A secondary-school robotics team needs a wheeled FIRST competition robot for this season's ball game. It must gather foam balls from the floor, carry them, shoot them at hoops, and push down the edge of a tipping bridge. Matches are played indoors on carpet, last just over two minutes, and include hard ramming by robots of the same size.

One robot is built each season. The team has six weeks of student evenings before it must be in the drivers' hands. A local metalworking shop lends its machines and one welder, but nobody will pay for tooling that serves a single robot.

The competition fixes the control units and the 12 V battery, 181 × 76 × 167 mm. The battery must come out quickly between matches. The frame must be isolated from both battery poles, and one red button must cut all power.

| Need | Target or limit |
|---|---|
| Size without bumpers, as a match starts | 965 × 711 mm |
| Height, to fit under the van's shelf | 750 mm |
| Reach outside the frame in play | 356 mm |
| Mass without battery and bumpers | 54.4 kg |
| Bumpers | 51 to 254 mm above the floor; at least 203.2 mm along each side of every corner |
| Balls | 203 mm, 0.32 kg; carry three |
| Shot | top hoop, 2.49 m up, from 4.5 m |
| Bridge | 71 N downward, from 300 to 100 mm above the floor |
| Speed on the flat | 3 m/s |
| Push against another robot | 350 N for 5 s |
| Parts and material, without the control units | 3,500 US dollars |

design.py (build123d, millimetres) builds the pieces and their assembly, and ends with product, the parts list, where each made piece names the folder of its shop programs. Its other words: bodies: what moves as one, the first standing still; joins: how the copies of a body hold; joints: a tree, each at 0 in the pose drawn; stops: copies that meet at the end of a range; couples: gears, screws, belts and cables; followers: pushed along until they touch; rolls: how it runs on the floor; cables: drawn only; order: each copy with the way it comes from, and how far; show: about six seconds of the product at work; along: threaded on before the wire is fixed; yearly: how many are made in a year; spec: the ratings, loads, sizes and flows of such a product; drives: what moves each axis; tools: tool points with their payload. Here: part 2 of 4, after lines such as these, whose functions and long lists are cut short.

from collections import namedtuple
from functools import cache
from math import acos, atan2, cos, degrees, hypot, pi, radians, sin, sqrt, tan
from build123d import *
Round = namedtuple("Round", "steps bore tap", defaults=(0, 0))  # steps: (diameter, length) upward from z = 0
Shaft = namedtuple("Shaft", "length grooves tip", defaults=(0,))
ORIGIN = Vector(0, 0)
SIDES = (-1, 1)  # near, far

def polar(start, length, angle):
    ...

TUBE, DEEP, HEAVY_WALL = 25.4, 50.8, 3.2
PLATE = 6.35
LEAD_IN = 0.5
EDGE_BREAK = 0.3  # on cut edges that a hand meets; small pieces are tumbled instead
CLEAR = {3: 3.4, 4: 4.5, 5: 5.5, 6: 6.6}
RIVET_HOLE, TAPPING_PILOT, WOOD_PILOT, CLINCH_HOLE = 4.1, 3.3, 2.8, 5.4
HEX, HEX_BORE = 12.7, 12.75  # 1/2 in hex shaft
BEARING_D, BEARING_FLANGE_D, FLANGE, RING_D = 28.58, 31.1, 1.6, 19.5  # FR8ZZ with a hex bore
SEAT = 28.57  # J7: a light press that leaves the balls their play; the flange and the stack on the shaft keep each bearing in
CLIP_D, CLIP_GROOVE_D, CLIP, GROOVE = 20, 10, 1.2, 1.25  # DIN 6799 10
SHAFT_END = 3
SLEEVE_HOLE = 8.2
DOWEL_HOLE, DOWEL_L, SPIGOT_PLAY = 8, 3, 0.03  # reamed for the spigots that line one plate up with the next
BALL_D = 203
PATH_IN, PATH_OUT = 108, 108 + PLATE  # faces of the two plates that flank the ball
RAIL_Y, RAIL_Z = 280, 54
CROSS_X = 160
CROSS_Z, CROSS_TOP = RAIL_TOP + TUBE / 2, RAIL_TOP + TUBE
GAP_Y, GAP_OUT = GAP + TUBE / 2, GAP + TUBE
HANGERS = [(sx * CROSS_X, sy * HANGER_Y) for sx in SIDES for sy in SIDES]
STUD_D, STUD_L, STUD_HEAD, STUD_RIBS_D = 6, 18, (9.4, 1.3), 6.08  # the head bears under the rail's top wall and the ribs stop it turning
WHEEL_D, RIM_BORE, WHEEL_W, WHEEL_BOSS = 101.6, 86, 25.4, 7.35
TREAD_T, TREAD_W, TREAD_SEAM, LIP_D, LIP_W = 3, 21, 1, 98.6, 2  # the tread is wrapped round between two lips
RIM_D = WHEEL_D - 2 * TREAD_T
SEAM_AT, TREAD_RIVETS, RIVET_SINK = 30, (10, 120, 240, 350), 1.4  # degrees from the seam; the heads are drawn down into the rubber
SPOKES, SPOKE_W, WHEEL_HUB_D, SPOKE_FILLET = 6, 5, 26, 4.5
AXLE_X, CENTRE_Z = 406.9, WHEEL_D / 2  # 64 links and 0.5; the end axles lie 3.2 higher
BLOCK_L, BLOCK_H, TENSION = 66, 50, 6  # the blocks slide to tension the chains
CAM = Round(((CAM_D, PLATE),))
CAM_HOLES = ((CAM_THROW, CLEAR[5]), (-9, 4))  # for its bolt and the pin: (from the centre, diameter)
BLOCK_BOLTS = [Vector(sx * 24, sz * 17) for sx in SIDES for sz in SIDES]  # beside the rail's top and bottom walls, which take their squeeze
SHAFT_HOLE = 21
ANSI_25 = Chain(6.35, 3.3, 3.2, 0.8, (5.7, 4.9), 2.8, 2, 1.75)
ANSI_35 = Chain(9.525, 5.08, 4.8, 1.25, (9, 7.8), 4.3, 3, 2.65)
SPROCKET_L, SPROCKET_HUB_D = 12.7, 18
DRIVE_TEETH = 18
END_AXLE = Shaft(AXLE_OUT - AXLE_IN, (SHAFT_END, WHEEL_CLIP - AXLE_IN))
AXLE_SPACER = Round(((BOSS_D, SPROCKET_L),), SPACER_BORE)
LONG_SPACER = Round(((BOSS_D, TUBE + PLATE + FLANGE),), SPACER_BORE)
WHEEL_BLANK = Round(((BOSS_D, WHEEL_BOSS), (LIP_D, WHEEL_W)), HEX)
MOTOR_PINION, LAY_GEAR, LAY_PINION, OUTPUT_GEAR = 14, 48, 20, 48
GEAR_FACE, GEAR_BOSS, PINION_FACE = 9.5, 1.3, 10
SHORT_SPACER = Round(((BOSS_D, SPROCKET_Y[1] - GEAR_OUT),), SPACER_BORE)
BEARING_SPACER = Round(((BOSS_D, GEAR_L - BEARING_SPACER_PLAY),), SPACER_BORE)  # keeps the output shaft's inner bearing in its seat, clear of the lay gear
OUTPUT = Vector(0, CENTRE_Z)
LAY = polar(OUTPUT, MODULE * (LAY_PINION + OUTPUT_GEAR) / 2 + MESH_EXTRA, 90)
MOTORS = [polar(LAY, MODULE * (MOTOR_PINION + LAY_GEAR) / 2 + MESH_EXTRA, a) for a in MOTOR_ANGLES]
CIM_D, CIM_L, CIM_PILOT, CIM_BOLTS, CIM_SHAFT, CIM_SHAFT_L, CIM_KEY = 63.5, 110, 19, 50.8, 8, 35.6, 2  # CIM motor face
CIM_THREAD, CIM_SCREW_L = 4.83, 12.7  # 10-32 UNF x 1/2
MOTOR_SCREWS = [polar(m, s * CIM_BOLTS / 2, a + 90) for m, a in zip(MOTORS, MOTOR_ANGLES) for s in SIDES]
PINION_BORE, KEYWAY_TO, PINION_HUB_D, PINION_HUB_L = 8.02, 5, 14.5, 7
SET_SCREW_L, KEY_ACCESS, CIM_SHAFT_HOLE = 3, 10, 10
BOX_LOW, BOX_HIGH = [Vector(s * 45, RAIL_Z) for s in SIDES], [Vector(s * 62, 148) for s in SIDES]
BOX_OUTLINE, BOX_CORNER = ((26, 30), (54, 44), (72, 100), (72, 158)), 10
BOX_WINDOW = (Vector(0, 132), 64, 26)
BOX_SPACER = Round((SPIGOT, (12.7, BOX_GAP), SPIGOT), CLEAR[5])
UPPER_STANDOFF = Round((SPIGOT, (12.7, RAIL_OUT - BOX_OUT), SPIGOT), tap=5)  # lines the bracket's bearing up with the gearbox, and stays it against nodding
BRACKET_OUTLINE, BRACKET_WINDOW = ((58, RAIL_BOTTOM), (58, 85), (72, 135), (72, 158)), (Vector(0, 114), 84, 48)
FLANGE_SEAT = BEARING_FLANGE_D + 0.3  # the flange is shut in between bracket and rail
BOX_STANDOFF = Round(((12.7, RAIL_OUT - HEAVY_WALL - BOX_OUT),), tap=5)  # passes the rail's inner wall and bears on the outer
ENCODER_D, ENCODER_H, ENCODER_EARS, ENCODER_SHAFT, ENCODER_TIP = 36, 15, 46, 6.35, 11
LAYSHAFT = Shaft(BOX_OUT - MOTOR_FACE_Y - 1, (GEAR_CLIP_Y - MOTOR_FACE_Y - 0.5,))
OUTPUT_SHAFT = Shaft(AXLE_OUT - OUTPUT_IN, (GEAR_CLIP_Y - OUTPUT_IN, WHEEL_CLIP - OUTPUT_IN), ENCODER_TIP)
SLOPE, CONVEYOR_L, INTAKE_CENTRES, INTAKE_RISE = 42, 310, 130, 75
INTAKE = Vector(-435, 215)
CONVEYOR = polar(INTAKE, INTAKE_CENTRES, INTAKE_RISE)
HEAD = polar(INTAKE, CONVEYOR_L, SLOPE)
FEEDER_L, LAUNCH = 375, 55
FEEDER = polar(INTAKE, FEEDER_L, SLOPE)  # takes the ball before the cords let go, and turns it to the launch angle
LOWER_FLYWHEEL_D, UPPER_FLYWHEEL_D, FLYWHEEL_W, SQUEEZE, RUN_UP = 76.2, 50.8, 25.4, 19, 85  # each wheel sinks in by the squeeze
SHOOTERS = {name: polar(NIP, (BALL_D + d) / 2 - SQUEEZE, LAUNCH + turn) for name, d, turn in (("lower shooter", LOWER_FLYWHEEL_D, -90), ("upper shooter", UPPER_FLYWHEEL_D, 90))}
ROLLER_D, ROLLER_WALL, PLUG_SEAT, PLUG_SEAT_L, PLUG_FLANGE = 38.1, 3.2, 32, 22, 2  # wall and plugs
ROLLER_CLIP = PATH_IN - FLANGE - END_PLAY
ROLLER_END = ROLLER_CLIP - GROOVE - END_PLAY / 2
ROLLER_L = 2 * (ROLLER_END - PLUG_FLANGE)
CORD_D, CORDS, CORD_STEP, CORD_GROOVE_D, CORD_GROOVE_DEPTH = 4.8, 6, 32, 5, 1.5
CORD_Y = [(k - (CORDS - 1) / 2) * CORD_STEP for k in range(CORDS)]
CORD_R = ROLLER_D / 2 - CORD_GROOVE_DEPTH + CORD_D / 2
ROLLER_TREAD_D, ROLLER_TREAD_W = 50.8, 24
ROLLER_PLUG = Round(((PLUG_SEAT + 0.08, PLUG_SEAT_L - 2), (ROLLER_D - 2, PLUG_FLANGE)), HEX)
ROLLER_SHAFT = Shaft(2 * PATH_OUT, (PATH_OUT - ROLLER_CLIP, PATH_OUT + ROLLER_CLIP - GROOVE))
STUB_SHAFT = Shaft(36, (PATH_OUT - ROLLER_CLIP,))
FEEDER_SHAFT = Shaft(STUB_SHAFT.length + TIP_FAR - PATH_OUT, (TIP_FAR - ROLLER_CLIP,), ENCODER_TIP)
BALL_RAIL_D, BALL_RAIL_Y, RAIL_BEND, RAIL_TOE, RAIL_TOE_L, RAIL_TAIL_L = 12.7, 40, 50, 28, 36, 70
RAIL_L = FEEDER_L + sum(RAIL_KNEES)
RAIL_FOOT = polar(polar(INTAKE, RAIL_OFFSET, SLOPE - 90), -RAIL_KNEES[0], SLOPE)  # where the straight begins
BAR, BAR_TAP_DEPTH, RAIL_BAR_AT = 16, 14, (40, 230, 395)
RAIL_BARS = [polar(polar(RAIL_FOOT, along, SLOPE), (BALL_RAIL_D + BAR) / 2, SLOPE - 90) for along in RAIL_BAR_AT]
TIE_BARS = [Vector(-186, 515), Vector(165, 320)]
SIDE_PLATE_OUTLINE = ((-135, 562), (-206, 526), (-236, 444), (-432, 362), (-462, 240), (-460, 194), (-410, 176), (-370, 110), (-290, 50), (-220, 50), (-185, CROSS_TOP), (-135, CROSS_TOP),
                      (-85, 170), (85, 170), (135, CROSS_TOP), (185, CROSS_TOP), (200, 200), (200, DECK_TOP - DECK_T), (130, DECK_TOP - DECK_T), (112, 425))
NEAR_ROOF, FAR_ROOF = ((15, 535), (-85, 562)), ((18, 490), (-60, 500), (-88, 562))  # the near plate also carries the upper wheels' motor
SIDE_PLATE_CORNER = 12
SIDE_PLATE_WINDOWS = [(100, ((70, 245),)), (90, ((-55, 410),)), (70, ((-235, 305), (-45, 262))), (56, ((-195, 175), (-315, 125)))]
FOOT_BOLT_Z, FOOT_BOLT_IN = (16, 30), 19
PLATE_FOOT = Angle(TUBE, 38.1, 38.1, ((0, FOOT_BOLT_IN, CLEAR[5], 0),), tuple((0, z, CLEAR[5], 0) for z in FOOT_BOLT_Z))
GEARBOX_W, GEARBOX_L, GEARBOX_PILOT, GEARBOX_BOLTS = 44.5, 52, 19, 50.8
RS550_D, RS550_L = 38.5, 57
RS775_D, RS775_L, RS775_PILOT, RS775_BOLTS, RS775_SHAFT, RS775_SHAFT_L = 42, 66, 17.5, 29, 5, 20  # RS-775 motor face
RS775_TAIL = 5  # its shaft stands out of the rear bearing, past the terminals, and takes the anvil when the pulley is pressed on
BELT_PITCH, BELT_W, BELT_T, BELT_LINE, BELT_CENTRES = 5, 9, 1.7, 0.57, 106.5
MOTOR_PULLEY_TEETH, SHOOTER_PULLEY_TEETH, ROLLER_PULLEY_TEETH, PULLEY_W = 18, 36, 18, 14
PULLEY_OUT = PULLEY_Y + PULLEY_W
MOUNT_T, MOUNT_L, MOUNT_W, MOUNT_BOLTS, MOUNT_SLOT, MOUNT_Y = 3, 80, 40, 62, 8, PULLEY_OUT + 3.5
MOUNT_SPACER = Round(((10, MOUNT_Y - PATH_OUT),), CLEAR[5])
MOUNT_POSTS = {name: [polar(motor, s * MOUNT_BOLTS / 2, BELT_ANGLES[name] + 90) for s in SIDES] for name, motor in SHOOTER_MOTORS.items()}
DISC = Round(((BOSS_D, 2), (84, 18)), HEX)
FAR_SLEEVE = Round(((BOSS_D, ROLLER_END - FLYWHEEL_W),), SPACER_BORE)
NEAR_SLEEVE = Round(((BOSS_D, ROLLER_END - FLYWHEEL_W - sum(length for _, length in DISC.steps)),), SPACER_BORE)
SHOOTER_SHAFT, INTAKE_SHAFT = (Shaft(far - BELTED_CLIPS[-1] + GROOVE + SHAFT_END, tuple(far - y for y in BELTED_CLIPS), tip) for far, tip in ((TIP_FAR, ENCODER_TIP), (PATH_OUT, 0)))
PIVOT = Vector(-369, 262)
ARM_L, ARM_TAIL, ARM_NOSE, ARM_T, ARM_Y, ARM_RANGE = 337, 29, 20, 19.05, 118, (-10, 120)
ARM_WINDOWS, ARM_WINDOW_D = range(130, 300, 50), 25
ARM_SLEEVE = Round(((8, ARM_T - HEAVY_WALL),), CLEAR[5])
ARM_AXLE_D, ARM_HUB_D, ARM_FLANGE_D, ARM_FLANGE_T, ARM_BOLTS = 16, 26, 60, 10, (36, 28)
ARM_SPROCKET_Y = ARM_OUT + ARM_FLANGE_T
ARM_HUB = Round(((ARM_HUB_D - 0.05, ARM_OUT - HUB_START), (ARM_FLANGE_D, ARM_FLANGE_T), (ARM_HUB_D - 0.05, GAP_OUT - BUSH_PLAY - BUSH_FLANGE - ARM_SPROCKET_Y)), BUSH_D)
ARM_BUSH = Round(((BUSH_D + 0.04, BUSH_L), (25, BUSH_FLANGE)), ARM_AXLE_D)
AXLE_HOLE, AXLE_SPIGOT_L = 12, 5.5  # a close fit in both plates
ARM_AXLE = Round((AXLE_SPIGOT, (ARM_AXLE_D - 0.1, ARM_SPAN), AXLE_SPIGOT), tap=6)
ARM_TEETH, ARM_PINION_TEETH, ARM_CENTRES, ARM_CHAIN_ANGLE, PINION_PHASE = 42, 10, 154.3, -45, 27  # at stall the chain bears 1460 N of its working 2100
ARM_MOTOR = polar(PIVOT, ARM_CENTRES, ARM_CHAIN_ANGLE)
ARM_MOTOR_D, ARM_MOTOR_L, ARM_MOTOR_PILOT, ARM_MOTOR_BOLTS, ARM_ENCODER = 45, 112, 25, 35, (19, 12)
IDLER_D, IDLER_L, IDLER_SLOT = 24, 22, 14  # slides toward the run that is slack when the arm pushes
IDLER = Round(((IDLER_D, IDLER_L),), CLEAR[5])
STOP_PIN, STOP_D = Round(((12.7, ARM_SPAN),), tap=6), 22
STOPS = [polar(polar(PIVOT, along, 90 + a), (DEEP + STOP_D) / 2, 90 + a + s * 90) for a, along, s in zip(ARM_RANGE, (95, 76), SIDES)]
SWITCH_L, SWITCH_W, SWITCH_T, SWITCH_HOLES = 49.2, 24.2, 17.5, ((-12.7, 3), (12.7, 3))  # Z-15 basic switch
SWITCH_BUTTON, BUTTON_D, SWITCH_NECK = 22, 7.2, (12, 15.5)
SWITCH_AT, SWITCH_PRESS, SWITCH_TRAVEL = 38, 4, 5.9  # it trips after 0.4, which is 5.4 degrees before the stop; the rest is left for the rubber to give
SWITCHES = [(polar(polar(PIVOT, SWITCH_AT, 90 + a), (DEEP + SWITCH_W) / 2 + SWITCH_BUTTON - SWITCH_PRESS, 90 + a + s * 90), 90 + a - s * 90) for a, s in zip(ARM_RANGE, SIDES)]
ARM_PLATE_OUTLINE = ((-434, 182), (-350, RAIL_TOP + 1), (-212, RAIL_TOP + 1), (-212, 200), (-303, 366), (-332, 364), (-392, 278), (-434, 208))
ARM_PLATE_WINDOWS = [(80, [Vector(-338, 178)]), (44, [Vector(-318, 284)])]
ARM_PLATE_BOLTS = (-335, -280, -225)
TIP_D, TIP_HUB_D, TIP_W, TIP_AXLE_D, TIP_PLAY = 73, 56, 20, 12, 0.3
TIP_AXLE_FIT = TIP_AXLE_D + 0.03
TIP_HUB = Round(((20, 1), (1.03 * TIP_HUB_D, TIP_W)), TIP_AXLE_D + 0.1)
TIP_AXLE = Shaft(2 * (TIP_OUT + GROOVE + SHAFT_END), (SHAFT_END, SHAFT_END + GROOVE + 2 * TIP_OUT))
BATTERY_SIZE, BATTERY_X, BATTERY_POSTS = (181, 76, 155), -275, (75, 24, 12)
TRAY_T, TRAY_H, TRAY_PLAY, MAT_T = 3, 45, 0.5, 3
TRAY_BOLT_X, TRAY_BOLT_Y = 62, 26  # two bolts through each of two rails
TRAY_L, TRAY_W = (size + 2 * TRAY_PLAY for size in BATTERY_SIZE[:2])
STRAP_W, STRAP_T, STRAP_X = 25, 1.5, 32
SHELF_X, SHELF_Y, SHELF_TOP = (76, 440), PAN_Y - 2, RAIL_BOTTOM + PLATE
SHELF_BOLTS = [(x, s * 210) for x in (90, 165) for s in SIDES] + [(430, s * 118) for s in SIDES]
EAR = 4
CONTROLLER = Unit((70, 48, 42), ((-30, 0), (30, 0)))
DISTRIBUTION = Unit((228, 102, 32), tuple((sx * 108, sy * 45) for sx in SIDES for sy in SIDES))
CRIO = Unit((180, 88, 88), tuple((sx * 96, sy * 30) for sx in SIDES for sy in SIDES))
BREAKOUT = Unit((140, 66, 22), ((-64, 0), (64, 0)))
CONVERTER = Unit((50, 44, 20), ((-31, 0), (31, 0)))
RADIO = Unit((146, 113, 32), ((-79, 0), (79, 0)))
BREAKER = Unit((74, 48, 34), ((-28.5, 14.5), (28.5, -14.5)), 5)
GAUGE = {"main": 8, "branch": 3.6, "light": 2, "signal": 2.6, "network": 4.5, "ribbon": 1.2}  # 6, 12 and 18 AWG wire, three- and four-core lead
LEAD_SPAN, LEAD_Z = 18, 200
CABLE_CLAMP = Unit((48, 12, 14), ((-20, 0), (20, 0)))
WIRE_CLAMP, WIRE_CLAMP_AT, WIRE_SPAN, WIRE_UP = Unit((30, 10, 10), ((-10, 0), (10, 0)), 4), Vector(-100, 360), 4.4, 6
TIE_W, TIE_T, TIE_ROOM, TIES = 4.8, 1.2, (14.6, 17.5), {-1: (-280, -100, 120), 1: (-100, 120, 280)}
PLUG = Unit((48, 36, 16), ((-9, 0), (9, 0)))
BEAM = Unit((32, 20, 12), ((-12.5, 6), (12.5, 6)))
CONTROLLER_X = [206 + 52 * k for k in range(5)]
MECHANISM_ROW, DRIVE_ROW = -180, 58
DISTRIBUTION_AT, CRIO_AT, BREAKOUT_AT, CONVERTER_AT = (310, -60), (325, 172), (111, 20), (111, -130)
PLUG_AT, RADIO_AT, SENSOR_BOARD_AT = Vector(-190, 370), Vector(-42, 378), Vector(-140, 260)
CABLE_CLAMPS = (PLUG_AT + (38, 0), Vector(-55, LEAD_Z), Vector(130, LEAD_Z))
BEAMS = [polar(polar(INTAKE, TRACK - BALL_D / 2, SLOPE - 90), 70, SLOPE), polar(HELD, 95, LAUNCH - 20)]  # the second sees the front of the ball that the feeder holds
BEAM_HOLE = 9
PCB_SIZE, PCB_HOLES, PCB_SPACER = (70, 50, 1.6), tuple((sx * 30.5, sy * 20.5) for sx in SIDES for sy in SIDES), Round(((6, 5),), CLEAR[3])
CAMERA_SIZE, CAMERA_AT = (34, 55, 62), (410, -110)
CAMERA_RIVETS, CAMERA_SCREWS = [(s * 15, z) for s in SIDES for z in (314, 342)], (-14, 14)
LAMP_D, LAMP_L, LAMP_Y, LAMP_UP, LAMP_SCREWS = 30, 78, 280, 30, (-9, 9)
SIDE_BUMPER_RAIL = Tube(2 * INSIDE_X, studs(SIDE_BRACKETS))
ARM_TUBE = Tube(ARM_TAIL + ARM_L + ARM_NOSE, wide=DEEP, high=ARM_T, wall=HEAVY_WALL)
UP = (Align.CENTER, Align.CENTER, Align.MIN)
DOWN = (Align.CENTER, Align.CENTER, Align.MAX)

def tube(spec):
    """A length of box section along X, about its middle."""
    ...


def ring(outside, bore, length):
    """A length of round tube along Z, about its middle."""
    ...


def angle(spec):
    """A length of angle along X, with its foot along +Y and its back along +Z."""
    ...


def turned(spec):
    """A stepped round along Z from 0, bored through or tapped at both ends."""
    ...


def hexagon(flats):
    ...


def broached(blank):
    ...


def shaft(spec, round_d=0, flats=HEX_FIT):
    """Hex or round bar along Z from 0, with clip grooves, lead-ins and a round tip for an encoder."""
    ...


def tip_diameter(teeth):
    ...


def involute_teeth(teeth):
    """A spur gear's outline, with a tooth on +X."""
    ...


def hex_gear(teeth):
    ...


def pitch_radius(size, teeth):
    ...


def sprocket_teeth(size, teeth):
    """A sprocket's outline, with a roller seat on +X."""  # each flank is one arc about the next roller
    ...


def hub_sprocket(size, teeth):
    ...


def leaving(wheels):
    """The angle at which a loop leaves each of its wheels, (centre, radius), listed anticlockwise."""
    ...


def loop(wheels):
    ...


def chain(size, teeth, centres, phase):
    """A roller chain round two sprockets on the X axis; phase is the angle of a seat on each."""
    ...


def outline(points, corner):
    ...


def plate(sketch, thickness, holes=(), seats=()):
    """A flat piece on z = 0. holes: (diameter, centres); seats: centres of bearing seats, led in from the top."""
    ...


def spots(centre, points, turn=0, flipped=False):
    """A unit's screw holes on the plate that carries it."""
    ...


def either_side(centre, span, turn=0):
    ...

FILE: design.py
SHELF_UNITS = [(CONTROLLER, (x, MECHANISM_ROW), -90) for x in CONTROLLER_X] + [(CONTROLLER, (x, DRIVE_ROW), 90) for x in CONTROLLER_X[:4]]
SHELF_UNITS += [(DISTRIBUTION, DISTRIBUTION_AT, 0), (CRIO, CRIO_AT, 0), (BREAKOUT, BREAKOUT_AT, 90), (CONVERTER, CONVERTER_AT, 90)]
SHELF_TAPS = [p for unit, at, turn in SHELF_UNITS for p in spots(at, unit.ears, turn)]


@cache
def make_electronics_plate():
    front, rear = SHELF_X
    sketch = outline(((front, -SHELF_Y), (rear, -SHELF_Y), (rear, SHELF_Y), (front, SHELF_Y)), 8)
    return plate(sketch, PLATE, [(3, SHELF_TAPS), (CLEAR[4], SHELF_BOLTS), (18, HANGERS[2:])])


@cache
def make_sensor_board():
    with BuildSketch() as sketch:
        RectangleRounded(*PCB_SIZE[:2], 2)
    return plate(sketch.sketch, PCB_SIZE[2], [(3.2, PCB_HOLES)])


@cache
def make_board_spacer():
    return turned(PCB_SPACER)


# ==== Drive
def spoke_windows():
    with BuildSketch() as sketch:
        Circle(RIM_BORE / 2)
        Circle(WHEEL_HUB_D / 2, mode=Mode.SUBTRACT)
        with PolarLocations(RIM_D / 4, SPOKES):
            Rectangle(RIM_D / 2, SPOKE_W, mode=Mode.SUBTRACT)
        fillet(sketch.vertices(), SPOKE_FILLET)
    return sketch.sketch


def round_rim(radius, angles, z=0):
    """Planes that face out from a wheel's axis, at angles from the tread's seam."""
    return [Plane(polar((0, 0, z), radius, SEAM_AT + a), z_dir=polar(ORIGIN, 1, SEAM_AT + a)) for a in angles]


TREAD_Z = WHEEL_BOSS + WHEEL_W / 2
TREAD_GRIP = (WHEEL_D - RIM_BORE) / 2 - RIVET_SINK + 0.1  # the set end seats on the hollow of the rim
TREAD_GAP = degrees(TREAD_SEAM / (WHEEL_D / 2))


@cache
def make_wheel():
    with BuildPart() as part:
        add(broached(turned(WHEEL_BLANK)))
        with Locations((0, 0, TREAD_Z)):
            add(ring(WHEEL_D, RIM_D, WHEEL_W - 2 * LIP_W), mode=Mode.SUBTRACT)
        extrude(spoke_windows(), amount=WHEEL_BOSS + WHEEL_W, dir=(0, 0, 1), mode=Mode.SUBTRACT)
        with Locations(round_rim(RIM_D / 2, TREAD_RIVETS, TREAD_Z)):
            Hole(RIVET_HOLE / 2, (RIM_D - RIM_BORE) / 2 + 1)
    return part.part


@cache
def make_tread():
    with BuildPart() as part:
        with BuildSketch(Plane.XZ.rotated((0, 0, SEAM_AT + TREAD_GAP / 2))):
            with Locations(((RIM_D + TREAD_T) / 2, 0)):
                Rectangle(TREAD_T, TREAD_W)
        revolve(axis=Axis.Z, revolution_arc=360 - TREAD_GAP)
        with Locations(round_rim(WHEEL_D / 2, TREAD_RIVETS)):
            Hole(RIVET_HOLE / 2, 2 * TREAD_T)
    return part.part


@cache
def make_tension_cam():
    with BuildPart() as part:
        add(turned(CAM))
        for x, d in CAM_HOLES:
            with Locations((x, 0)):
                Hole(d / 2)
    return part.part


@cache
def make_bearing_block():
    with BuildSketch() as sketch:
        RectangleRounded(BLOCK_L, BLOCK_H, 6)
    return plate(sketch.sketch, PLATE, [(CLEAR[5], BLOCK_BOLTS)], [ORIGIN])


@cache
def make_end_axle():
    return shaft(END_AXLE)


@cache
def make_output_shaft():
    return shaft(OUTPUT_SHAFT)


@cache
def make_layshaft():
    return shaft(LAYSHAFT)


@cache
def make_short_spacer():
    return turned(SHORT_SPACER)


@cache
def make_bearing_spacer():
    return turned(BEARING_SPACER)


@cache
def make_axle_spacer():
    return turned(AXLE_SPACER)


@cache
def make_long_spacer():
    return turned(LONG_SPACER)


@cache
def make_drive_sprocket():
    return hub_sprocket(ANSI_25, DRIVE_TEETH)


def gearbox_outline(half=BOX_OUTLINE, window=None):
    with BuildSketch() as sketch:
        add(outline([*half, *((-x, z) for x, z in half[::-1])], BOX_CORNER))
        if window:
            with Locations(window[0]):
                SlotOverall(*window[1:], mode=Mode.SUBTRACT)
    return sketch.sketch


ENCODER_TAPS = either_side(OUTPUT, ENCODER_EARS)


@cache
def make_motor_plate():
    return plate(gearbox_outline(), PLATE, [(DOWEL_HOLE, BOX_LOW + BOX_HIGH), (CLEAR[5], MOTOR_SCREWS), (CIM_PILOT + 0.1, MOTORS), (3, ENCODER_TAPS)], [OUTPUT, LAY])


@cache
def make_gearbox_plate():
    """Its window and two holes let a key through to the motors' screws. The output shaft and the ends of the motors' shafts run free in it."""
    return plate(gearbox_outline(window=BOX_WINDOW), PLATE, [(DOWEL_HOLE, BOX_LOW + BOX_HIGH), (KEY_ACCESS, MOTOR_SCREWS[::3]), (CIM_SHAFT_HOLE, MOTORS), (SHAFT_HOLE, [OUTPUT])], [LAY])


@cache
def make_gearbox_bracket():
    """Its top face lies on the rail's outside; it carries the middle wheel's bearing."""
    with BuildPart() as part:
        add(plate(gearbox_outline(BRACKET_OUTLINE, BRACKET_WINDOW), PLATE, [(DOWEL_HOLE, BOX_HIGH), (CLEAR[5], BOX_LOW)]))
        with Locations(OUTPUT + (0, 0, PLATE)):
            CounterBoreHole(SEAT / 2, FLANGE_SEAT / 2, FLANGE)
            CounterSinkHole(SEAT / 2, SEAT / 2 + FLANGE + 0.3, counter_sink_angle=90)
    return part.part


@cache
def make_upper_standoff():
    return turned(UPPER_STANDOFF)


@cache
def make_gearbox_spacer():
    return turned(BOX_SPACER)


@cache
def make_gearbox_standoff():
    return turned(BOX_STANDOFF)


PINION_L = PINION_FACE + PINION_HUB_L
PINION_BLANK = Round(((tip_diameter(MOTOR_PINION), PINION_FACE), (PINION_HUB_D, PINION_HUB_L)), PINION_BORE)
PINION_SCREW = Plane((0, CIM_SHAFT / 2 + SET_SCREW_L, PINION_FACE + PINION_HUB_L / 2), z_dir=(0, 1, 0))


@cache
def make_motor_pinion():
    with BuildPart() as part:
        add(turned(PINION_BLANK))
        extrude(involute_teeth(MOTOR_PINION), amount=PINION_L, mode=Mode.INTERSECT)
        Box(KEYWAY_TO, CIM_KEY, PINION_L, align=(Align.MIN, Align.CENTER, Align.MIN), mode=Mode.SUBTRACT)
        with Locations(PINION_SCREW.offset(1)):
            Hole(3 / 2, PINION_HUB_D / 2)
    return part.part


@cache
def make_lay_gear():
    return hex_gear(LAY_GEAR)


@cache
def make_lay_pinion():
    return hex_gear(LAY_PINION)


@cache
def make_output_gear():
    return hex_gear(OUTPUT_GEAR)


# ==== Ball path
FOOT_BOLTS = [Vector(s * CROSS_X, CROSS_TOP + z) for s in SIDES for z in FOOT_BOLT_Z]
CONVEYOR_TURN = INTAKE_RISE + 45  # puts the gearmotor's screws either side of the belt
CONVEYOR_SCREWS, FEEDER_SCREWS = either_side(CONVEYOR, GEARBOX_BOLTS, CONVEYOR_TURN + 45), either_side(FEEDER, GEARBOX_BOLTS, 45)
NEAR_TAPS = spots(PLUG_AT, PLUG.ears) + [p for at in CABLE_CLAMPS for p in spots(at, CABLE_CLAMP.ears, 90)]
FAR_UNITS = [(BEAM, BEAMS[0], 0), (BEAM, BEAMS[1], 0), (RADIO, RADIO_AT, 0)]
FAR_EAR_TAPS = [p for unit, at, turn in FAR_UNITS for p in spots(at, unit.ears, turn, flipped=True)]
SWITCH_TAPS = [p for at, turn in SWITCHES for p in spots(at, SWITCH_HOLES, turn + 90, flipped=True)]
PCB_TAPS = spots(SENSOR_BOARD_AT, PCB_HOLES)
FAR_TAPS = FAR_EAR_TAPS + PCB_TAPS + [p for centre in (FEEDER, *SHOOTERS.values()) for p in either_side(centre, ENCODER_EARS)]


def mirrored(points):
    return [Vector(Vector(p).X, -Vector(p).Y) for p in points]


@cache
def make_near_side_plate():
    """Its inner face is on top, so Y points down."""
    holes = [(CLEAR[5], RAIL_BARS + TIE_BARS + FOOT_BOLTS + CONVEYOR_SCREWS + FEEDER_SCREWS), (GEARBOX_PILOT + 0.1, [FEEDER]), (3, NEAR_TAPS), (5, sum(MOUNT_POSTS.values(), [])), *SIDE_PLATE_WINDOWS]
    return plate(outline(mirrored(SIDE_PLATE_OUTLINE + NEAR_ROOF), SIDE_PLATE_CORNER), PLATE, [(d, mirrored(at)) for d, at in holes], mirrored([INTAKE, CONVEYOR, HEAD, *SHOOTERS.values()]))


@cache
def make_far_side_plate():
    """Two holes let a key through to the conveyor gearmotor's screws."""
    holes = [(CLEAR[5], RAIL_BARS + TIE_BARS + FOOT_BOLTS), (CLEAR[6], STOPS), (AXLE_HOLE, [PIVOT]), (BEAM_HOLE, BEAMS), (KEY_ACCESS, CONVEYOR_SCREWS), (3, FAR_TAPS), (4, SWITCH_TAPS), *SIDE_PLATE_WINDOWS]
    return plate(outline(SIDE_PLATE_OUTLINE + FAR_ROOF, SIDE_PLATE_CORNER), PLATE, holes, [INTAKE, CONVEYOR, HEAD, FEEDER, ARM_MOTOR, *SHOOTERS.values()])


@cache
def make_plate_foot():
    return angle(PLATE_FOOT)


@cache
def make_tie_bar():
    """Square bar along X, tapped M5 at both ends."""
    with BuildPart() as part:
        Box(2 * PATH_IN, BAR, BAR)
        with Locations([Plane((s * PATH_IN, 0, 0), z_dir=(s, 0, 0)) for s in SIDES]):
            Hole(5 / 2, BAR_TAP_DEPTH)
    return part.part


@cache
def make_rail_bar():
    with BuildPart() as part:
        add(make_tie_bar())
        with GridLocations(2 * BALL_RAIL_Y, 0, 2, 1):
            Hole(CLEAR[4] / 2)
    return part.part


RAIL_CENTRES = [polar(polar(RAIL_FOOT, along, SLOPE), RAIL_BEND, SLOPE + 90) for along in (0, RAIL_L)]
RAIL_START = polar(polar(RAIL_CENTRES[0], RAIL_BEND, RAIL_TOE - 90), -RAIL_TOE_L, RAIL_TOE)


@cache
def make_ball_rail():
    with BuildPart() as part:
        with BuildLine():
            toe = CenterArc(RAIL_CENTRES[0], RAIL_BEND, RAIL_TOE - 90, SLOPE - RAIL_TOE)
            tail = CenterArc(RAIL_CENTRES[1], RAIL_BEND, SLOPE - 90, LAUNCH - SLOPE)
            Line(RAIL_START, toe @ 0)
            Line(toe @ 1, tail @ 0)
            Line(tail @ 1, polar(tail @ 1, RAIL_TAIL_L, LAUNCH))
        with BuildSketch(Plane(RAIL_START, z_dir=polar(ORIGIN, 1, RAIL_TOE))):
            Circle(BALL_RAIL_D / 2)
        sweep()
        with Locations([Plane(polar(bar, BAR / 2, SLOPE + 90), z_dir=polar(ORIGIN, 1, SLOPE - 90)) for bar in RAIL_BARS]):
            Hole(4 / 2, BALL_RAIL_D + 1)
    return part.part


@cache
def make_roller():
    with BuildPart() as part:
        add(ring(ROLLER_D, ROLLER_D - 2 * ROLLER_WALL, ROLLER_L))
        with Locations([(0, 0, z) for z in CORD_Y]):
            Torus(ROLLER_D / 2 - CORD_GROOVE_DEPTH + CORD_GROOVE_D / 2, CORD_GROOVE_D / 2, mode=Mode.SUBTRACT)
        with Locations([Plane((0, 0, s * ROLLER_L / 2), z_dir=(0, 0, s)) for s in SIDES]):
            CounterSinkHole(PLUG_SEAT / 2, PLUG_SEAT / 2 + LEAD_IN, PLUG_SEAT_L, 90)
    return part.part


@cache
def make_roller_plug():
    return broached(turned(ROLLER_PLUG))


@cache
def make_roller_tread():
    return ring(ROLLER_TREAD_D, ROLLER_D, ROLLER_TREAD_W)


@cache
def make_roller_shaft():
    return shaft(ROLLER_SHAFT)


@cache
def make_stub_shaft():
    return shaft(STUB_SHAFT)


@cache
def make_intake_shaft():
    return shaft(INTAKE_SHAFT)


@cache
def make_feeder_shaft():
    return shaft(FEEDER_SHAFT)


@cache
def make_shooter_shaft():
    return shaft(SHOOTER_SHAFT)


@cache
def make_inertia_disc():
    return broached(turned(DISC))


@cache
def make_near_sleeve():
    return turned(NEAR_SLEEVE)


@cache
def make_far_sleeve():
    return turned(FAR_SLEEVE)


@cache
def make_motor_mount():
    """The belt runs along X; the slots let it be tensioned."""
    with BuildSketch() as sketch:
        RectangleRounded(MOUNT_W, MOUNT_L, 6)
        with GridLocations(0, MOUNT_BOLTS, 1, 2):
            SlotCenterToCenter(MOUNT_SLOT, CLEAR[5], mode=Mode.SUBTRACT)
    return plate(sketch.sketch, MOUNT_T, [(RS775_PILOT + 0.3, [ORIGIN]), (CLEAR[4], either_side(ORIGIN, RS775_BOLTS, 90))])


@cache
def make_mount_spacer():
    return turned(MOUNT_SPACER)


# ==== Bridge arm
ARM_BOLT_HOLES = [Vector(sx * ARM_BOLTS[0] / 2, sy * ARM_BOLTS[1] / 2) for sx in SIDES for sy in SIDES]
ARM_PIVOT_X = ARM_TAIL - ARM_TUBE.length / 2
ARM_MOTOR_SCREWS = [polar(ARM_MOTOR, ARM_MOTOR_BOLTS / 2, a) for a in range(45, 360, 90)]
ARM_WHEELS = [(ARM_MOTOR, pitch_radius(ANSI_35, ARM_PINION_TEETH)), (PIVOT, pitch_radius(ANSI_35, ARM_TEETH))]
SLACK_SIDE = leaving(ARM_WHEELS)[0]
IDLER_AT = polar(sum((polar(*wheel, SLACK_SIDE) for wheel in ARM_WHEELS), ORIGIN) / 2, (ANSI_35.link_h[0] + IDLER_D) / 2 + 0.2, SLACK_SIDE)


@cache
def make_arm():
    with BuildPart() as part:
        add(tube(ARM_TUBE))
        with BuildSketch(Plane((ARM_PIVOT_X, 0, 0))):
            Circle(ARM_HUB_D / 2)
            with Locations(ARM_BOLT_HOLES):
                Circle(CLEAR[5] / 2)
            with Locations([(x, 0) for x in ARM_WINDOWS]):
                Circle(ARM_WINDOW_D / 2)
        extrude(amount=TUBE, both=True, mode=Mode.SUBTRACT)
        with Locations([Plane((ARM_PIVOT_X + ARM_L, 0, s * ARM_T / 2), z_dir=(0, 0, s)) for s in SIDES]):
            CounterSinkHole(TIP_AXLE_D / 2, TIP_AXLE_D / 2 + EDGE_BREAK, counter_sink_angle=90)
        with Locations([p + (ARM_PIVOT_X, 0, ARM_T / 2) for p in ARM_BOLT_HOLES]):
            Hole(SLEEVE_HOLE / 2, HEAVY_WALL + 1)
    return part.part


@cache
def make_arm_hub():
    with BuildPart() as part:
        add(turned(ARM_HUB))
        with Locations(ARM_BOLT_HOLES):
            Hole(CLEAR[5] / 2)
    return part.part


@cache
def make_arm_sleeve():
    return turned(ARM_SLEEVE)


@cache
def make_chain_idler():
    return turned(IDLER)


@cache
def make_arm_bush():
    return turned(ARM_BUSH)


@cache
def make_arm_axle():
    return turned(ARM_AXLE)


@cache
def make_arm_sprocket():
    with BuildSketch() as sketch:
        add(sprocket_teeth(ANSI_35, ARM_TEETH))
        with PolarLocations(43, 6):
            Circle(10, mode=Mode.SUBTRACT)
    return plate(sketch.sketch, ANSI_35.tooth_w, [(ARM_HUB_D, [ORIGIN]), (CLEAR[5], ARM_BOLT_HOLES)])


@cache
def make_arm_pinion():
    return hub_sprocket(ANSI_35, ARM_PINION_TEETH)


@cache
def make_arm_plate():
    with BuildSketch() as sketch:
        add(outline(ARM_PLATE_OUTLINE, 10))
        with Locations(polar(IDLER_AT, 1 - IDLER_SLOT / 2, SLACK_SIDE)):
            SlotCenterToCenter(IDLER_SLOT, CLEAR[5], rotation=SLACK_SIDE, mode=Mode.SUBTRACT)
    holes = [(AXLE_HOLE, [PIVOT]), (CLEAR[6], STOPS), (CLEAR[5], [(x, CROSS_Z) for x in ARM_PLATE_BOLTS]), (ARM_MOTOR_PILOT + 0.1, [ARM_MOTOR]), (CLEAR[4], ARM_MOTOR_SCREWS), *ARM_PLATE_WINDOWS]
    return plate(sketch.sketch, PLATE, holes)


@cache
def make_stop_pin():
    return turned(STOP_PIN)


@cache
def make_stop_rubber():
    return ring(STOP_D, STOP_PIN.steps[0][0], ARM_T)


@cache
def make_tip_axle():
    return shaft(TIP_AXLE, round_d=TIP_AXLE_FIT)


@cache
def make_tip_hub():
    return turned(TIP_HUB)


@cache
def make_tip_tyre():
    return ring(TIP_D, TIP_HUB_D, TIP_W - 2 * LEAD_IN)


# ==== Bought parts
HEADS = {"ISO7380": (1.9, 0.55), "ISO4762": (1.75, 1.0), "TAPPING": (1.9, 0.83), "UNF": (1.64, 1.0)}  # a head's diameter and height, in thread diameters
NUTS = {4: (7, 5), 5: (8, 6.2)}  # across flats, height
WASHER, WAVE_WASHER = (9, 4.3, 0.8), (12, 6.4, 0.5)  # outside, bore, thickness
HEAVY_WASHERS = {5: (15, 5.3, 2), 6: (17, 6.4, 3)}  # DIN 7349, thick enough to bridge a spigot's hole or a slot


@cache
def make_screw(standard, d, length):
    across, high = (d * ratio for ratio in HEADS[standard])
    across = {("ISO4762", 3): 5.5, ("ISO4762", 5): 8.5, ("ISO7380", 6): 10.5}.get((standard, d), across)
    with BuildPart() as part:
        with BuildSketch(Plane.XZ):
            with BuildLine():
                Polyline((0.4 * d, high), (0, high), (0, -length), (0.38 * d, -length), (d / 2, 0.12 * d - length), (d / 2, 0), (across / 2, 0), (across / 2, 0.15 * high))
                if standard in ("ISO4762", "UNF"):
                    Polyline((across / 2, 0.15 * high), (across / 2, high), (0.4 * d, high))
                else:
                    RadiusArc((across / 2, 0.15 * high), (0.4 * d, high), -1.2 * d)
            make_face()
        revolve(axis=Axis.Z)
        extrude(Pos(0, 0, high) * hexagon(0.6 * d), amount=-0.55 * high, mode=Mode.SUBTRACT)
    return part.part


@cache
def make_bumper_stud():
    with BuildPart() as part:
        Cylinder(STUD_D / 2, STUD_L, align=UP)
        chamfer(part.edges().sort_by(Axis.Z)[-1], 0.6)
        Cylinder(STUD_RIBS_D / 2, SIDE_BUMPER_RAIL.wall, align=UP)
        Cylinder(STUD_HEAD[0] / 2, STUD_HEAD[1], align=DOWN)
    return part.part


@cache
def make_lock_nut(d):
    flats, high = NUTS[d]
    with BuildPart() as part:
        extrude(hexagon(flats), amount=0.75 * high)
        Cylinder(0.46 * flats, high, align=UP)
        Hole(d / 2)
    return part.part


@cache
def make_washer(outside, bore, thickness):
    with BuildPart() as part:
        Cylinder(outside / 2, thickness, align=UP)
        Hole(bore / 2)
    return part.part


@cache
def make_clinch_nut():
    with BuildPart() as part:
        Cylinder(7.9 / 2, 2, align=UP)
        Cylinder(CLINCH_HOLE / 2, 0.9, align=DOWN)
        Hole(4 / 2)
    return part.part


@cache
def make_wing_nut():
    with BuildPart() as part:
        Cone(6, 4.9, 7.8, align=UP)
        with BuildSketch(Plane.XZ):
            for s in SIDES:
                Polygon(*((s * x, z) for x, z in ((4, 3), (5.5, 3), (15, 13.8), (10.2, 15.6), (4, 7.8))[::s]), align=None)
        extrude(amount=1.2, both=True)
        Hole(3)
    return part.part


@cache
def make_wood_screw():
    with BuildPart() as part:
        with BuildSketch(Plane.XZ):
            Polygon((0, 0), (0, -19), (0.15, -19), (2, -14.2), (2, -2), (4, 0), align=None)
        revolve(axis=Axis.Z)
    return part.part


@cache
def make_rivet(grip):
    with BuildPart() as part:
        with BuildSketch(Plane.XZ):
            Polygon((0.9, 1.3), (0.9, -grip - 3), (2.2, -grip - 3), (2.8, -grip - 1), (2.8, -grip), (2, -grip), (2, 0), (4, 0), (3.5, 0.8), align=None)
        revolve(axis=Axis.Z)
    return part.part


@cache
def make_staple():
    with BuildPart() as part:
        with BuildSketch(Plane.XZ):
            with Locations((0, -4.75)):
                Rectangle(10.6, 10.5)
            with Locations((0, -5)):
                Rectangle(9.6, 10, mode=Mode.SUBTRACT)
        extrude(amount=0.6, both=True)
    return part.part


@cache
def make_clip():
    with BuildPart() as part:
        with BuildSketch():
            Circle(CLIP_D / 2)
            Circle(CLIP_GROOVE_D / 2, mode=Mode.SUBTRACT)
            Rectangle(CLIP_D, 0.85 * CLIP_GROOVE_D, align=(Align.MIN, Align.CENTER), mode=Mode.SUBTRACT)
        extrude(amount=CLIP)
    return part.part

@cache
def make_bearing_outer_ring():
    """The flange's underside lies on z = 0."""
    with BuildPart() as part:
        Cylinder(BEARING_D / 2, PLATE, align=DOWN)
        Cylinder(BEARING_FLANGE_D / 2, FLANGE, align=UP)
        Hole(RING_D / 2 + 0.05)
        with Locations((0, 0, FLANGE), (0, 0, -PLATE)):  # the shields lie back from the faces
            Cylinder(12.5, 0.6, mode=Mode.SUBTRACT)
    return part.part


@cache
def make_bearing_inner_ring():
    with BuildPart() as part:
        with BuildSketch(Plane.XY.offset(-PLATE)):
            Circle(RING_D / 2)
            add(hexagon(HEX + 0.02), mode=Mode.SUBTRACT)
        extrude(amount=PLATE + FLANGE)
    return part.part


@cache
def make_drive_chain():
    return chain(ANSI_25, (DRIVE_TEETH, DRIVE_TEETH), hypot(AXLE_X, RAIL_Z - CENTRE_Z), (90, 90))


@cache
def make_arm_chain():
    return chain(ANSI_35, (ARM_TEETH, ARM_PINION_TEETH), ARM_CENTRES, (90 - ARM_CHAIN_ANGLE, PINION_PHASE))


@cache
def make_cord():
    path = loop([(centre, CORD_R) for centre in (INTAKE, HEAD, CONVEYOR)])
    with BuildPart() as part:
        with BuildSketch(Plane(path @ 0, z_dir=path % 0)):
            Circle(CORD_D / 2)
        sweep(path=path)
    return part.part


def pulley_radius(teeth):
    return teeth * BELT_PITCH / 2 / pi - BELT_LINE


def pulley(teeth, bore, flanged=True):
    radius, cheek = pulley_radius(teeth), 1.5
    with BuildPart() as part:
        with BuildSketch():
            Circle(radius)
            with PolarLocations(radius - 0.6, teeth):
                Circle(1.55, mode=Mode.SUBTRACT)
        extrude(amount=PULLEY_W)
        if flanged:
            with Locations((0, 0, 0), (0, 0, PULLEY_W - cheek)):
                Cylinder(radius + 2.5, cheek, align=UP)
        extrude(bore, amount=PULLEY_W, mode=Mode.SUBTRACT)
    return part.part


@cache
def make_shooter_pulley():
    """It has no flanges, so the belt slides on from the end; the motor's pulley guides it."""
    return pulley(SHOOTER_PULLEY_TEETH, hexagon(HEX_BORE), flanged=False)


@cache
def make_roller_pulley():
    return pulley(ROLLER_PULLEY_TEETH, hexagon(HEX_BORE))


@cache
def make_motor_pulley():
    with BuildSketch() as bore:
        Circle(RS775_SHAFT / 2 - 0.02)
    return pulley(MOTOR_PULLEY_TEETH, bore.sketch)


def belt(teeth, centres):
    """Round two pulleys on the X axis."""  # its teeth are left off
    with BuildPart() as part:
        with BuildSketch():
            for back, mode in ((BELT_T, Mode.ADD), (0, Mode.SUBTRACT)):
                make_face(loop([(Vector(x, 0), pulley_radius(count) + back) for x, count in zip((0, centres), teeth)]).edges(), mode=mode)
        extrude(amount=BELT_W / 2, both=True)
    return part.part


@cache
def make_shooter_belt():
    return belt((SHOOTER_PULLEY_TEETH, MOTOR_PULLEY_TEETH), BELT_CENTRES)


@cache
def make_intake_belt():
    return belt((ROLLER_PULLEY_TEETH, ROLLER_PULLEY_TEETH), INTAKE_CENTRES)


def flywheel(diameter):
    with BuildPart() as part:
        Cylinder(diameter / 2, FLYWHEEL_W, align=UP)
        chamfer(part.edges().filter_by(GeomType.CIRCLE), 1)
        extrude(hexagon(HEX_BORE), amount=FLYWHEEL_W, mode=Mode.SUBTRACT)
    return part.part


@cache
def make_upper_flywheel():
    return flywheel(UPPER_FLYWHEEL_D)


@cache
def make_lower_flywheel():
    with BuildPart() as part:
        add(flywheel(LOWER_FLYWHEEL_D))
        with Locations((0, 0, 0), (0, 0, FLYWHEEL_W)):  # the core is a web between hub and rim
            add(ring(LOWER_FLYWHEEL_D - 20, WHEEL_HUB_D, FLYWHEEL_W - 6), mode=Mode.SUBTRACT)
    return part.part


# A motor's mounting face lies on z = 0, with its shaft toward +Z. Its output runs in a socket behind that face.
SOCKET, FACE_TAP = 20, 12


def motor_face(case, pilot, pilot_l, journal, taps, thread):
    with BuildPart() as part:
        add(case)
        Cylinder(pilot / 2, pilot_l, align=UP)
        with Locations((0, 0, pilot_l)):
            Hole(journal / 2 + 0.03, pilot_l + SOCKET)
        with Locations(taps):
            Hole(thread / 2, FACE_TAP)
    return part.part


def can(diameter, start, length):
    """A motor's can from z = -start down, with cooling slots and two terminals on its end."""
    with BuildPart() as part:
        with Locations((0, 0, -start)):
            Cylinder(diameter / 2, length, align=DOWN)
        chamfer(part.edges().sort_by(Axis.Z)[0], 1.5)
        with Locations((0, 0, 14 - start - length)):
            with PolarLocations(diameter / 2, 4, 45):
                Box(3, 9, 6, mode=Mode.SUBTRACT)
        with Locations((0, 0, -start - length)):
            Cylinder(diameter / 6, 3, align=DOWN)
            with GridLocations(TERMINAL_SPAN, 0, 2, 1):
                Box(4, 5, TERMINAL_L, align=DOWN)
    return part.part


TERMINAL_SPAN, TERMINAL_L = 26, 4
CIM_TAPS, RS775_TAPS = either_side(ORIGIN, CIM_BOLTS, 90), either_side(ORIGIN, RS775_BOLTS, 90)
GEARBOX_TAPS = [polar(ORIGIN, GEARBOX_BOLTS / 2, a) for a in range(45, 360, 90)]
ARM_MOTOR_TAPS = [polar(ORIGIN, ARM_MOTOR_BOLTS / 2, a) for a in range(45, 360, 90)]


@cache
def make_drive_motor():
    with BuildPart() as case:
        Cylinder(CIM_D / 2, CIM_L, align=DOWN)
        chamfer(case.edges().filter_by(GeomType.CIRCLE), 1.5)
        with Locations((0, 0, -12), (0, 0, 12 - CIM_L)):  # the seams of the end bells
            Torus(CIM_D / 2, 0.6, mode=Mode.SUBTRACT)
        with Locations((0, 0, -CIM_L)):
            with GridLocations(TERMINAL_SPAN, 0, 2, 1):
                Cylinder(4, TERMINAL_L, align=DOWN)
    return motor_face(case.part, CIM_PILOT, 4.4, CIM_SHAFT, CIM_TAPS, CIM_THREAD)


@cache
def make_drive_motor_shaft():
    with BuildPart() as part:
        with Locations((0, 0, 0.1 - SOCKET)):
            Cylinder(CIM_SHAFT / 2, CIM_SHAFT_L + SOCKET, align=UP)
        chamfer(part.edges().sort_by(Axis.Z)[-1], LEAD_IN)
        with Locations((0, 0, PLATE + FLANGE + GEAR_BOSS)):  # its key
            Box(KEYWAY_TO - 0.1, CIM_KEY, PINION_FACE, align=(Align.MIN, Align.CENTER, Align.MIN))
    return part.part


@cache
def make_shooter_motor():
    with BuildPart() as part:
        add(motor_face(can(RS775_D, 0, RS775_L), RS775_PILOT, 4.5, RS775_SHAFT, RS775_TAPS, 4))
        Hole(RS775_SHAFT / 2 + 0.03)  # the shaft runs through both end bells
    return part.part


@cache
def make_shooter_motor_shaft():
    with BuildPart() as part:
        Cylinder(RS775_SHAFT / 2, RS775_SHAFT_L, align=UP)
        Cylinder(RS775_SHAFT / 2, RS775_L + RS775_TAIL, align=DOWN)
        chamfer(part.edges().filter_by(GeomType.CIRCLE), LEAD_IN)
    return part.part


@cache
def make_roller_gearmotor():
    with BuildPart() as case:
        with BuildSketch():
            RectangleRounded(GEARBOX_W, GEARBOX_W, 4)
        extrude(amount=-GEARBOX_L)
        add(can(RS550_D, GEARBOX_L, RS550_L))
    return motor_face(case.part, GEARBOX_PILOT, 3, 16, GEARBOX_TAPS, 5)


def gearmotor_output(shoulder, spec):
    """A round journal as far as the shoulder, then hex with a lead-in."""
    with BuildPart() as part:
        with Locations((0, 0, 0.1 - SOCKET)):
            Cylinder(8, SOCKET + shoulder - 0.1, align=UP)
        extrude(Pos(0, 0, shoulder) * hexagon(HEX), amount=2)
        with Locations((0, 0, shoulder)):
            add(shaft(spec, flats=HEX))
    return part.part


CONVEYOR_OUTPUT = Shaft(PULLEY_OUT - ROLLER_END + PLUG_SEAT_L, (PULLEY_W, PULLEY_OUT - ROLLER_CLIP))
ARM_PINION_Y = ARM_SPROCKET_Y + ANSI_35.tooth_w
ARM_OUTPUT = Shaft(ARM_PINION_Y - ROLLER_CLIP + GROOVE + SHAFT_END, (SPROCKET_L, ARM_PINION_Y - ROLLER_CLIP))


@cache
def make_conveyor_gearmotor_shaft():
    return gearmotor_output(MOUNT_Y - PULLEY_OUT, CONVEYOR_OUTPUT)


@cache
def make_feeder_gearmotor_shaft():
    return gearmotor_output(PATH_OUT - ROLLER_END, Shaft(PLUG_SEAT_L + 4, ()))


@cache
def make_arm_gearmotor():
    gears = 58
    with BuildPart() as case:
        Cylinder(ARM_MOTOR_D / 2, gears, align=DOWN)
        add(can(ARM_MOTOR_D - 3, gears, ARM_MOTOR_L - gears))
        with Locations((0, 0, -ARM_MOTOR_L)):  # the encoder's cap
            Cylinder(ARM_ENCODER[0] / 2, ARM_ENCODER[1], align=DOWN)
    return motor_face(case.part, ARM_MOTOR_PILOT, 3, 16, ARM_MOTOR_TAPS, 4)


@cache
def make_arm_gearmotor_shaft():
    return gearmotor_output(GAP_OUT + PLATE - ARM_PINION_Y, ARM_OUTPUT)


SET_SCREW = Plane((0, -ENCODER_SHAFT / 2 - SET_SCREW_L, 7.5), z_dir=(0, -1, 0))  # in the hub of an encoder's disc


@cache
def make_encoder():
    with BuildPart() as part:
        Cylinder(ENCODER_D / 2, ENCODER_H, align=UP)
        with BuildSketch():
            SlotCenterToCenter(ENCODER_EARS, 8)
        extrude(amount=EAR)
        with Locations((0, 11, ENCODER_H)):  # keyed four-pin socket
            Box(12, 6, 3, align=UP)
        Cylinder(13, ENCODER_TIP + 1, align=UP, mode=Mode.SUBTRACT)
        with Locations(SET_SCREW):  # for the set screw and its key
            Cylinder(2, ENCODER_D / 2, align=UP, mode=Mode.SUBTRACT)
        with GridLocations(ENCODER_EARS, 0, 2, 1):
            Hole(CLEAR[3] / 2)
    return part.part


@cache
def make_encoder_disc():
    with BuildPart() as part:
        with Locations((0, 0, 3)):
            Cylinder(6, ENCODER_TIP - 3, align=UP)
            Cylinder(12.5, 1, align=UP)
        Hole(ENCODER_SHAFT / 2 + 0.01)
        with Locations(SET_SCREW):
            Hole(3 / 2, SET_SCREW_L + 1)
    return part.part


@cache
def make_set_screw():
    with BuildPart() as part:
        Cylinder(3 / 2, SET_SCREW_L, align=DOWN)
        chamfer(part.edges().sort_by(Axis.Z)[0], 0.36)
        extrude(hexagon(1.5), amount=-1.2, mode=Mode.SUBTRACT)
    return part.part


def housing(unit, blocks, hollows=()):
    """A control unit on z = 0: a foot with screw holes, and blocks (x, y, length, width, height) on it."""
    length, width, _ = unit.size
    with BuildPart() as part:
        with BuildSketch():
            RectangleRounded(max(length, *(2 * abs(x) + 10 for x, _ in unit.ears)), width, 3)
        extrude(amount=EAR)
        for x, y, *size in blocks:
            with Locations((x, y)):
                Box(*size, align=UP)
        for x, y, z, *size in hollows:
            with Locations((x, y, z)):
                Box(*size, mode=Mode.SUBTRACT)
        with Locations(list(unit.ears)):
            Hole(CLEAR[unit.screw] / 2)
    return part.part


SCREW_TERMINAL, PWM_SOCKET = (28, 14, 16), (0, 20.5, 30)


@cache
def make_speed_controller():
    x, y, z = SCREW_TERMINAL
    high = CONTROLLER.size[2]
    with BuildPart() as part:
        add(housing(CONTROLLER, [(0, 0, 42, 48, PWM_SOCKET[2]), (0, -2, 38, 38, high)] + [(sx * x, sy * y, 11, 12, z) for sx in SIDES for sy in SIDES]))
        with BuildSketch(Plane((0, -2, high))):  # the fan
            Circle(17.5)
            Circle(8, mode=Mode.SUBTRACT)
            with PolarLocations(13, 4, 45):
                Rectangle(12, 2, mode=Mode.SUBTRACT)
        extrude(amount=-8, mode=Mode.SUBTRACT)
    return part.part


BRANCH_X, BRANCH_Y, POLE, MAIN_STUD = [-72 + 36 * k for k in range(5)], 43, 7, (-102, 16, 26)


@cache
def make_distribution_board():
    length, width, high = DISTRIBUTION.size
    terminals = [(x + p * POLE, s * BRANCH_Y, 11, 16, high) for x in BRANCH_X for p in SIDES for s in SIDES]
    breakers = [(x, s * 17, 9, 29, high + 14) for x in BRANCH_X for s in SIDES]
    studs = [(MAIN_STUD[0], s * MAIN_STUD[1], 12, 12, MAIN_STUD[2]) for s in SIDES]
    outlets = [(100, y, 10, 16, 22) for y in (-22, 0, 22)]
    return housing(DISTRIBUTION, [(0, 0, length - 26, width - 4, 14), *terminals, *breakers, *studs, *outlets])


@cache
def make_controller():
    length, width, high = CRIO.size
    modules = [(x, 0, 22, width - 4, high) for x in (0, 24, 48)]
    return housing(CRIO, [(0, 0, length, width, 20), (-52, 0, 76, width, 59), *modules])


@cache
def make_digital_breakout():
    high = BREAKOUT.size[2]
    return housing(BREAKOUT, [(0, 0, 116, 62, high - 6), (0, -22, 100, 9, high), (0, 22, 100, 9, high), (20, 0, 56, 12, high), (-45, 0, 12, 16, high)])


@cache
def make_converter():
    length, width, high = CONVERTER.size
    return housing(CONVERTER, [(0, 0, length, width, high)], [(0, y, high, length - 20, 3, 8) for y in range(-15, 16, 6)])


@cache
def make_radio():
    length, width, high = RADIO.size
    return housing(RADIO, [(0, 0, length, width, high)], [(x, -25, high, 3, 40, 4) for x in range(-54, 55, 12)])


BREAKER_STUD = (22, 10)


@cache
def make_main_breaker():
    length, width, high = BREAKER.size
    studs = [(s * BREAKER_STUD[0], s * BREAKER_STUD[1], 14, 14, high - 10) for s in SIDES]
    return housing(BREAKER, [(0, 0, 40, width - 4, high - 12), (0, 0, 22, 30, high - 4), *studs])


@cache
def make_breaker_button():
    with BuildPart() as part:
        Cylinder(5, 6, align=UP)
    return part.part


def twin_clamp(unit, span, lead, up):
    with BuildPart() as part:
        add(housing(unit, [(0, 0, span + 1.5 * lead, *unit.size[1:])]))
        with Locations([Plane((s * span / 2, 0, up), z_dir=(0, 1, 0)) for s in SIDES]):
            Hole(lead / 2)
    return part.part


@cache
def make_cable_clamp():
    return twin_clamp(CABLE_CLAMP, LEAD_SPAN, GAUGE["main"], PLUG.size[2] / 2)


@cache
def make_wire_clamp():
    return twin_clamp(WIRE_CLAMP, WIRE_SPAN, GAUGE["branch"], WIRE_UP)


@cache
def make_cable_tie():
    """Round a rail along X, and the wires on its +Y side."""
    half, (wide, high) = TUBE / 2, TIE_ROOM
    with BuildPart() as part:
        with BuildSketch(Plane.YZ):
            inside = Polygon((-half, -half), (half + wide, -half), (half + wide, high - half), (half, half), (-half, half), align=None)
            offset(amount=TIE_T)
            add(inside, mode=Mode.SUBTRACT)
        extrude(amount=TIE_W / 2, both=True)
    return part.part


def plug_half(bolted):
    length, width, high = PLUG.size
    with BuildPart() as part:
        Box(length, width, high, align=UP)
        chamfer(part.edges().filter_by(Axis.X), 1.5)
        if bolted:
            with Locations([(x, y, high) for x, y in PLUG.ears]):
                CounterBoreHole(CLEAR[3] / 2, 3.2, high - EAR)
    return part.part


@cache
def make_robot_plug():
    return plug_half(True)


@cache
def make_battery_plug():
    return plug_half(False)


@cache
def make_battery():
    length, width, high = BATTERY_SIZE
    x, y, tall = BATTERY_POSTS
    with BuildPart() as part:
        with BuildSketch():
            RectangleRounded(length, width, 4)
        extrude(amount=high)
        with Locations([(s * x, -y, high) for s in SIDES]):
            Box(12, 12, tall, align=UP)
    return part.part


@cache
def make_battery_strap():
    """Round battery, tray and both rails, in the YZ plane of the battery."""
    top, lip, tray, rail = BATTERY_SIZE[2], TRAY_H - TRAY_T - MAT_T, -TRAY_T - MAT_T, -TRAY_T - MAT_T - TUBE
    half = ((TRAY_BOLT_Y + TUBE / 2, rail), (TRAY_W / 2 + TRAY_T, tray), (TRAY_W / 2 + TRAY_T, lip), (BATTERY_SIZE[1] / 2, top))
    with BuildPart() as part:
        with BuildSketch(Plane.YZ):
            inside = Polygon(*half, *((-y, z) for y, z in half[::-1]), align=None)
            offset(amount=STRAP_T)
            add(inside, mode=Mode.SUBTRACT)
        extrude(amount=STRAP_W / 2, both=True)
    return part.part


@cache
def make_beam_sensor():
    length, width, high = BEAM.size
    return housing(BEAM, [(0, -4, length, 12, high), (0, 0, 16, width, high)])


BUTTON_SEAT = Plane((0, SWITCH_W / 2 + SWITCH_NECK[1], SWITCH_T / 2), z_dir=(0, 1, 0))


@cache
def make_limit_switch():
    """Its button points to +Y."""
    with BuildPart() as part:
        with BuildSketch():
            RectangleRounded(SWITCH_L, SWITCH_W, 2)
            with Locations(list(SWITCH_HOLES)):
                Circle(4.2 / 2, mode=Mode.SUBTRACT)
        extrude(amount=SWITCH_T)
        with Locations(BUTTON_SEAT):
            Cylinder(SWITCH_NECK[0] / 2, SWITCH_NECK[1], align=DOWN)
            Hole(BUTTON_D / 2 + 0.05, SWITCH_BUTTON - SWITCH_NECK[1] + SWITCH_TRAVEL)
    return part.part


@cache
def make_switch_button():
    with BuildPart() as part:
        Cylinder(BUTTON_D / 2, 2 * (SWITCH_BUTTON - SWITCH_NECK[1]))
        fillet(part.edges().sort_by(Axis.Z)[-1], 1)
    return part.part


CAMERA_NECK = 22


@cache
def make_camera():
    """It looks along +X."""
    depth, width, high = CAMERA_SIZE
    with BuildPart() as part:
        Cylinder(22, 8, align=UP)
        Cylinder(7, CAMERA_NECK + 2, align=UP)
        with BuildSketch(Plane.YZ):
            with Locations((0, CAMERA_NECK + high / 2)):
                RectangleRounded(width, high, 14)
        extrude(amount=depth / 2, both=True)
        with Locations(Plane((depth / 2, 0, CAMERA_NECK + high - 18), z_dir=(1, 0, 0))):
            Cylinder(12, 8, align=UP)
        with Locations([Plane((0, y, 0), z_dir=(0, 0, -1)) for y in CAMERA_SCREWS]):
            Hole(2, 7)
    return part.part


@cache
def make_signal_lamp():
    with BuildPart() as part:
        Cylinder(LAMP_D / 2, LAMP_L, align=UP)
        fillet(part.edges().sort_by(Axis.Z)[-1], 8)
        Cylinder(LAMP_D / 2 + 2, 22, align=UP)
        with Locations([Plane((x, 0, 0), z_dir=(0, 0, -1)) for x in LAMP_SCREWS]):
            Hole(1.5, FACE_TAP)
    return part.part


@cache
def make_ball():
    with BuildPart() as part:
        Sphere(BALL_D / 2)
    return part.part


# ==== Layout: where each copy sits, what it moves with, and when it goes in
AT, BODIES, JOINS, JOINTS, COUPLES, FOLLOWERS, DRIVES = {}, {"frame": []}, [], [], [], [], []
X, Y, Z = Vector(1, 0, 0), Vector(0, 1, 0), Vector(0, 0, 1)
SIDE_NAMES = {-1: "near", 1: "far"}
ALONG_X, ALONG_Y, UPRIGHT = Rot(0, 0, 0), Rot(0, 0, 90), Rot(0, -90, 0)


def point(at, y):
    """A point of the side view (x, z), at y."""
    return Vector(Vector(at).X, y, Vector(at).Y)


def along_y(at, y, way=-1, turn=0):
    """The piece's Z points along way * Y, and its X stands at turn in the side view."""
    return Plane(point(at, y), x_dir=point(polar(ORIGIN, 1, turn), 0), z_dir=Y * way).location


def facing(at, way):
    return Plane(at, x_dir=Y if abs(Vector(way).Y) < 0.5 else X, z_dir=way).location


def half_turn(side):
    return Rot(0, 0, 90 + 90 * side)


def place(piece, *locations, body="frame"):
    """Adds copies of a piece and gives their names."""
    places = AT.setdefault(piece, [])
    names = [f"{piece}-{len(places) + k + 1}" for k in range(len(locations))]
    places += locations
    BODIES.setdefault(body, []).extend(names)
    return names


def where(copy):
    piece, _, number = copy.rpartition("-")
    return Plane(AT[piece][int(number) - 1])


def join(how, ones, others):
    """Joins the copies in pairs, or all of them to a single other."""
    JOINS.extend([one, other, how] for one, other in zip(ones, others * len(ones)))


def put(copies, way=Z, travel=60):
    return [{"put": copies, "from": [round(v, 6) for v in way], "travel": travel}]


def each(copies, way=Z, travel=60):
    return [step for copy in copies for step in put([copy], way, travel)]


def fit(copies, travel=25, beside=None):
    """Screws, nuts and rings come in along their own axes; in a tight place they are brought there from beside it."""
    if beside:
        return [{"put": [copy], "path": [list(where(copy).z_dir * travel), list(beside)]} for copy in copies]
    ways = {}
    for copy in copies:
        ways.setdefault(tuple(round(v, 6) for v in where(copy).z_dir), []).append(copy)
    return [step for way, names in ways.items() for step in put(names, way, travel)]


def clip_on(copies):
    return [step for copy in copies for step in put([copy], -where(copy).x_dir, 22)]


def group(name, steps, way=Z, travel=60, path=None):
    move = [{"put": ["@" + name], "path": [list(v) for v in path]}] if path else put(["@" + name], way, travel)
    return [{"group": name, "steps": steps}, *move]


def in_place(copies, how):
    return [{"put": [copy], "in_place": how} for copy in copies]


def hinge(body, at, on="frame", **more):
    JOINTS.append({"name": body, "type": "hinge", "on": on, "moves": body, "at": list(at), "axis": list(Y), **more})
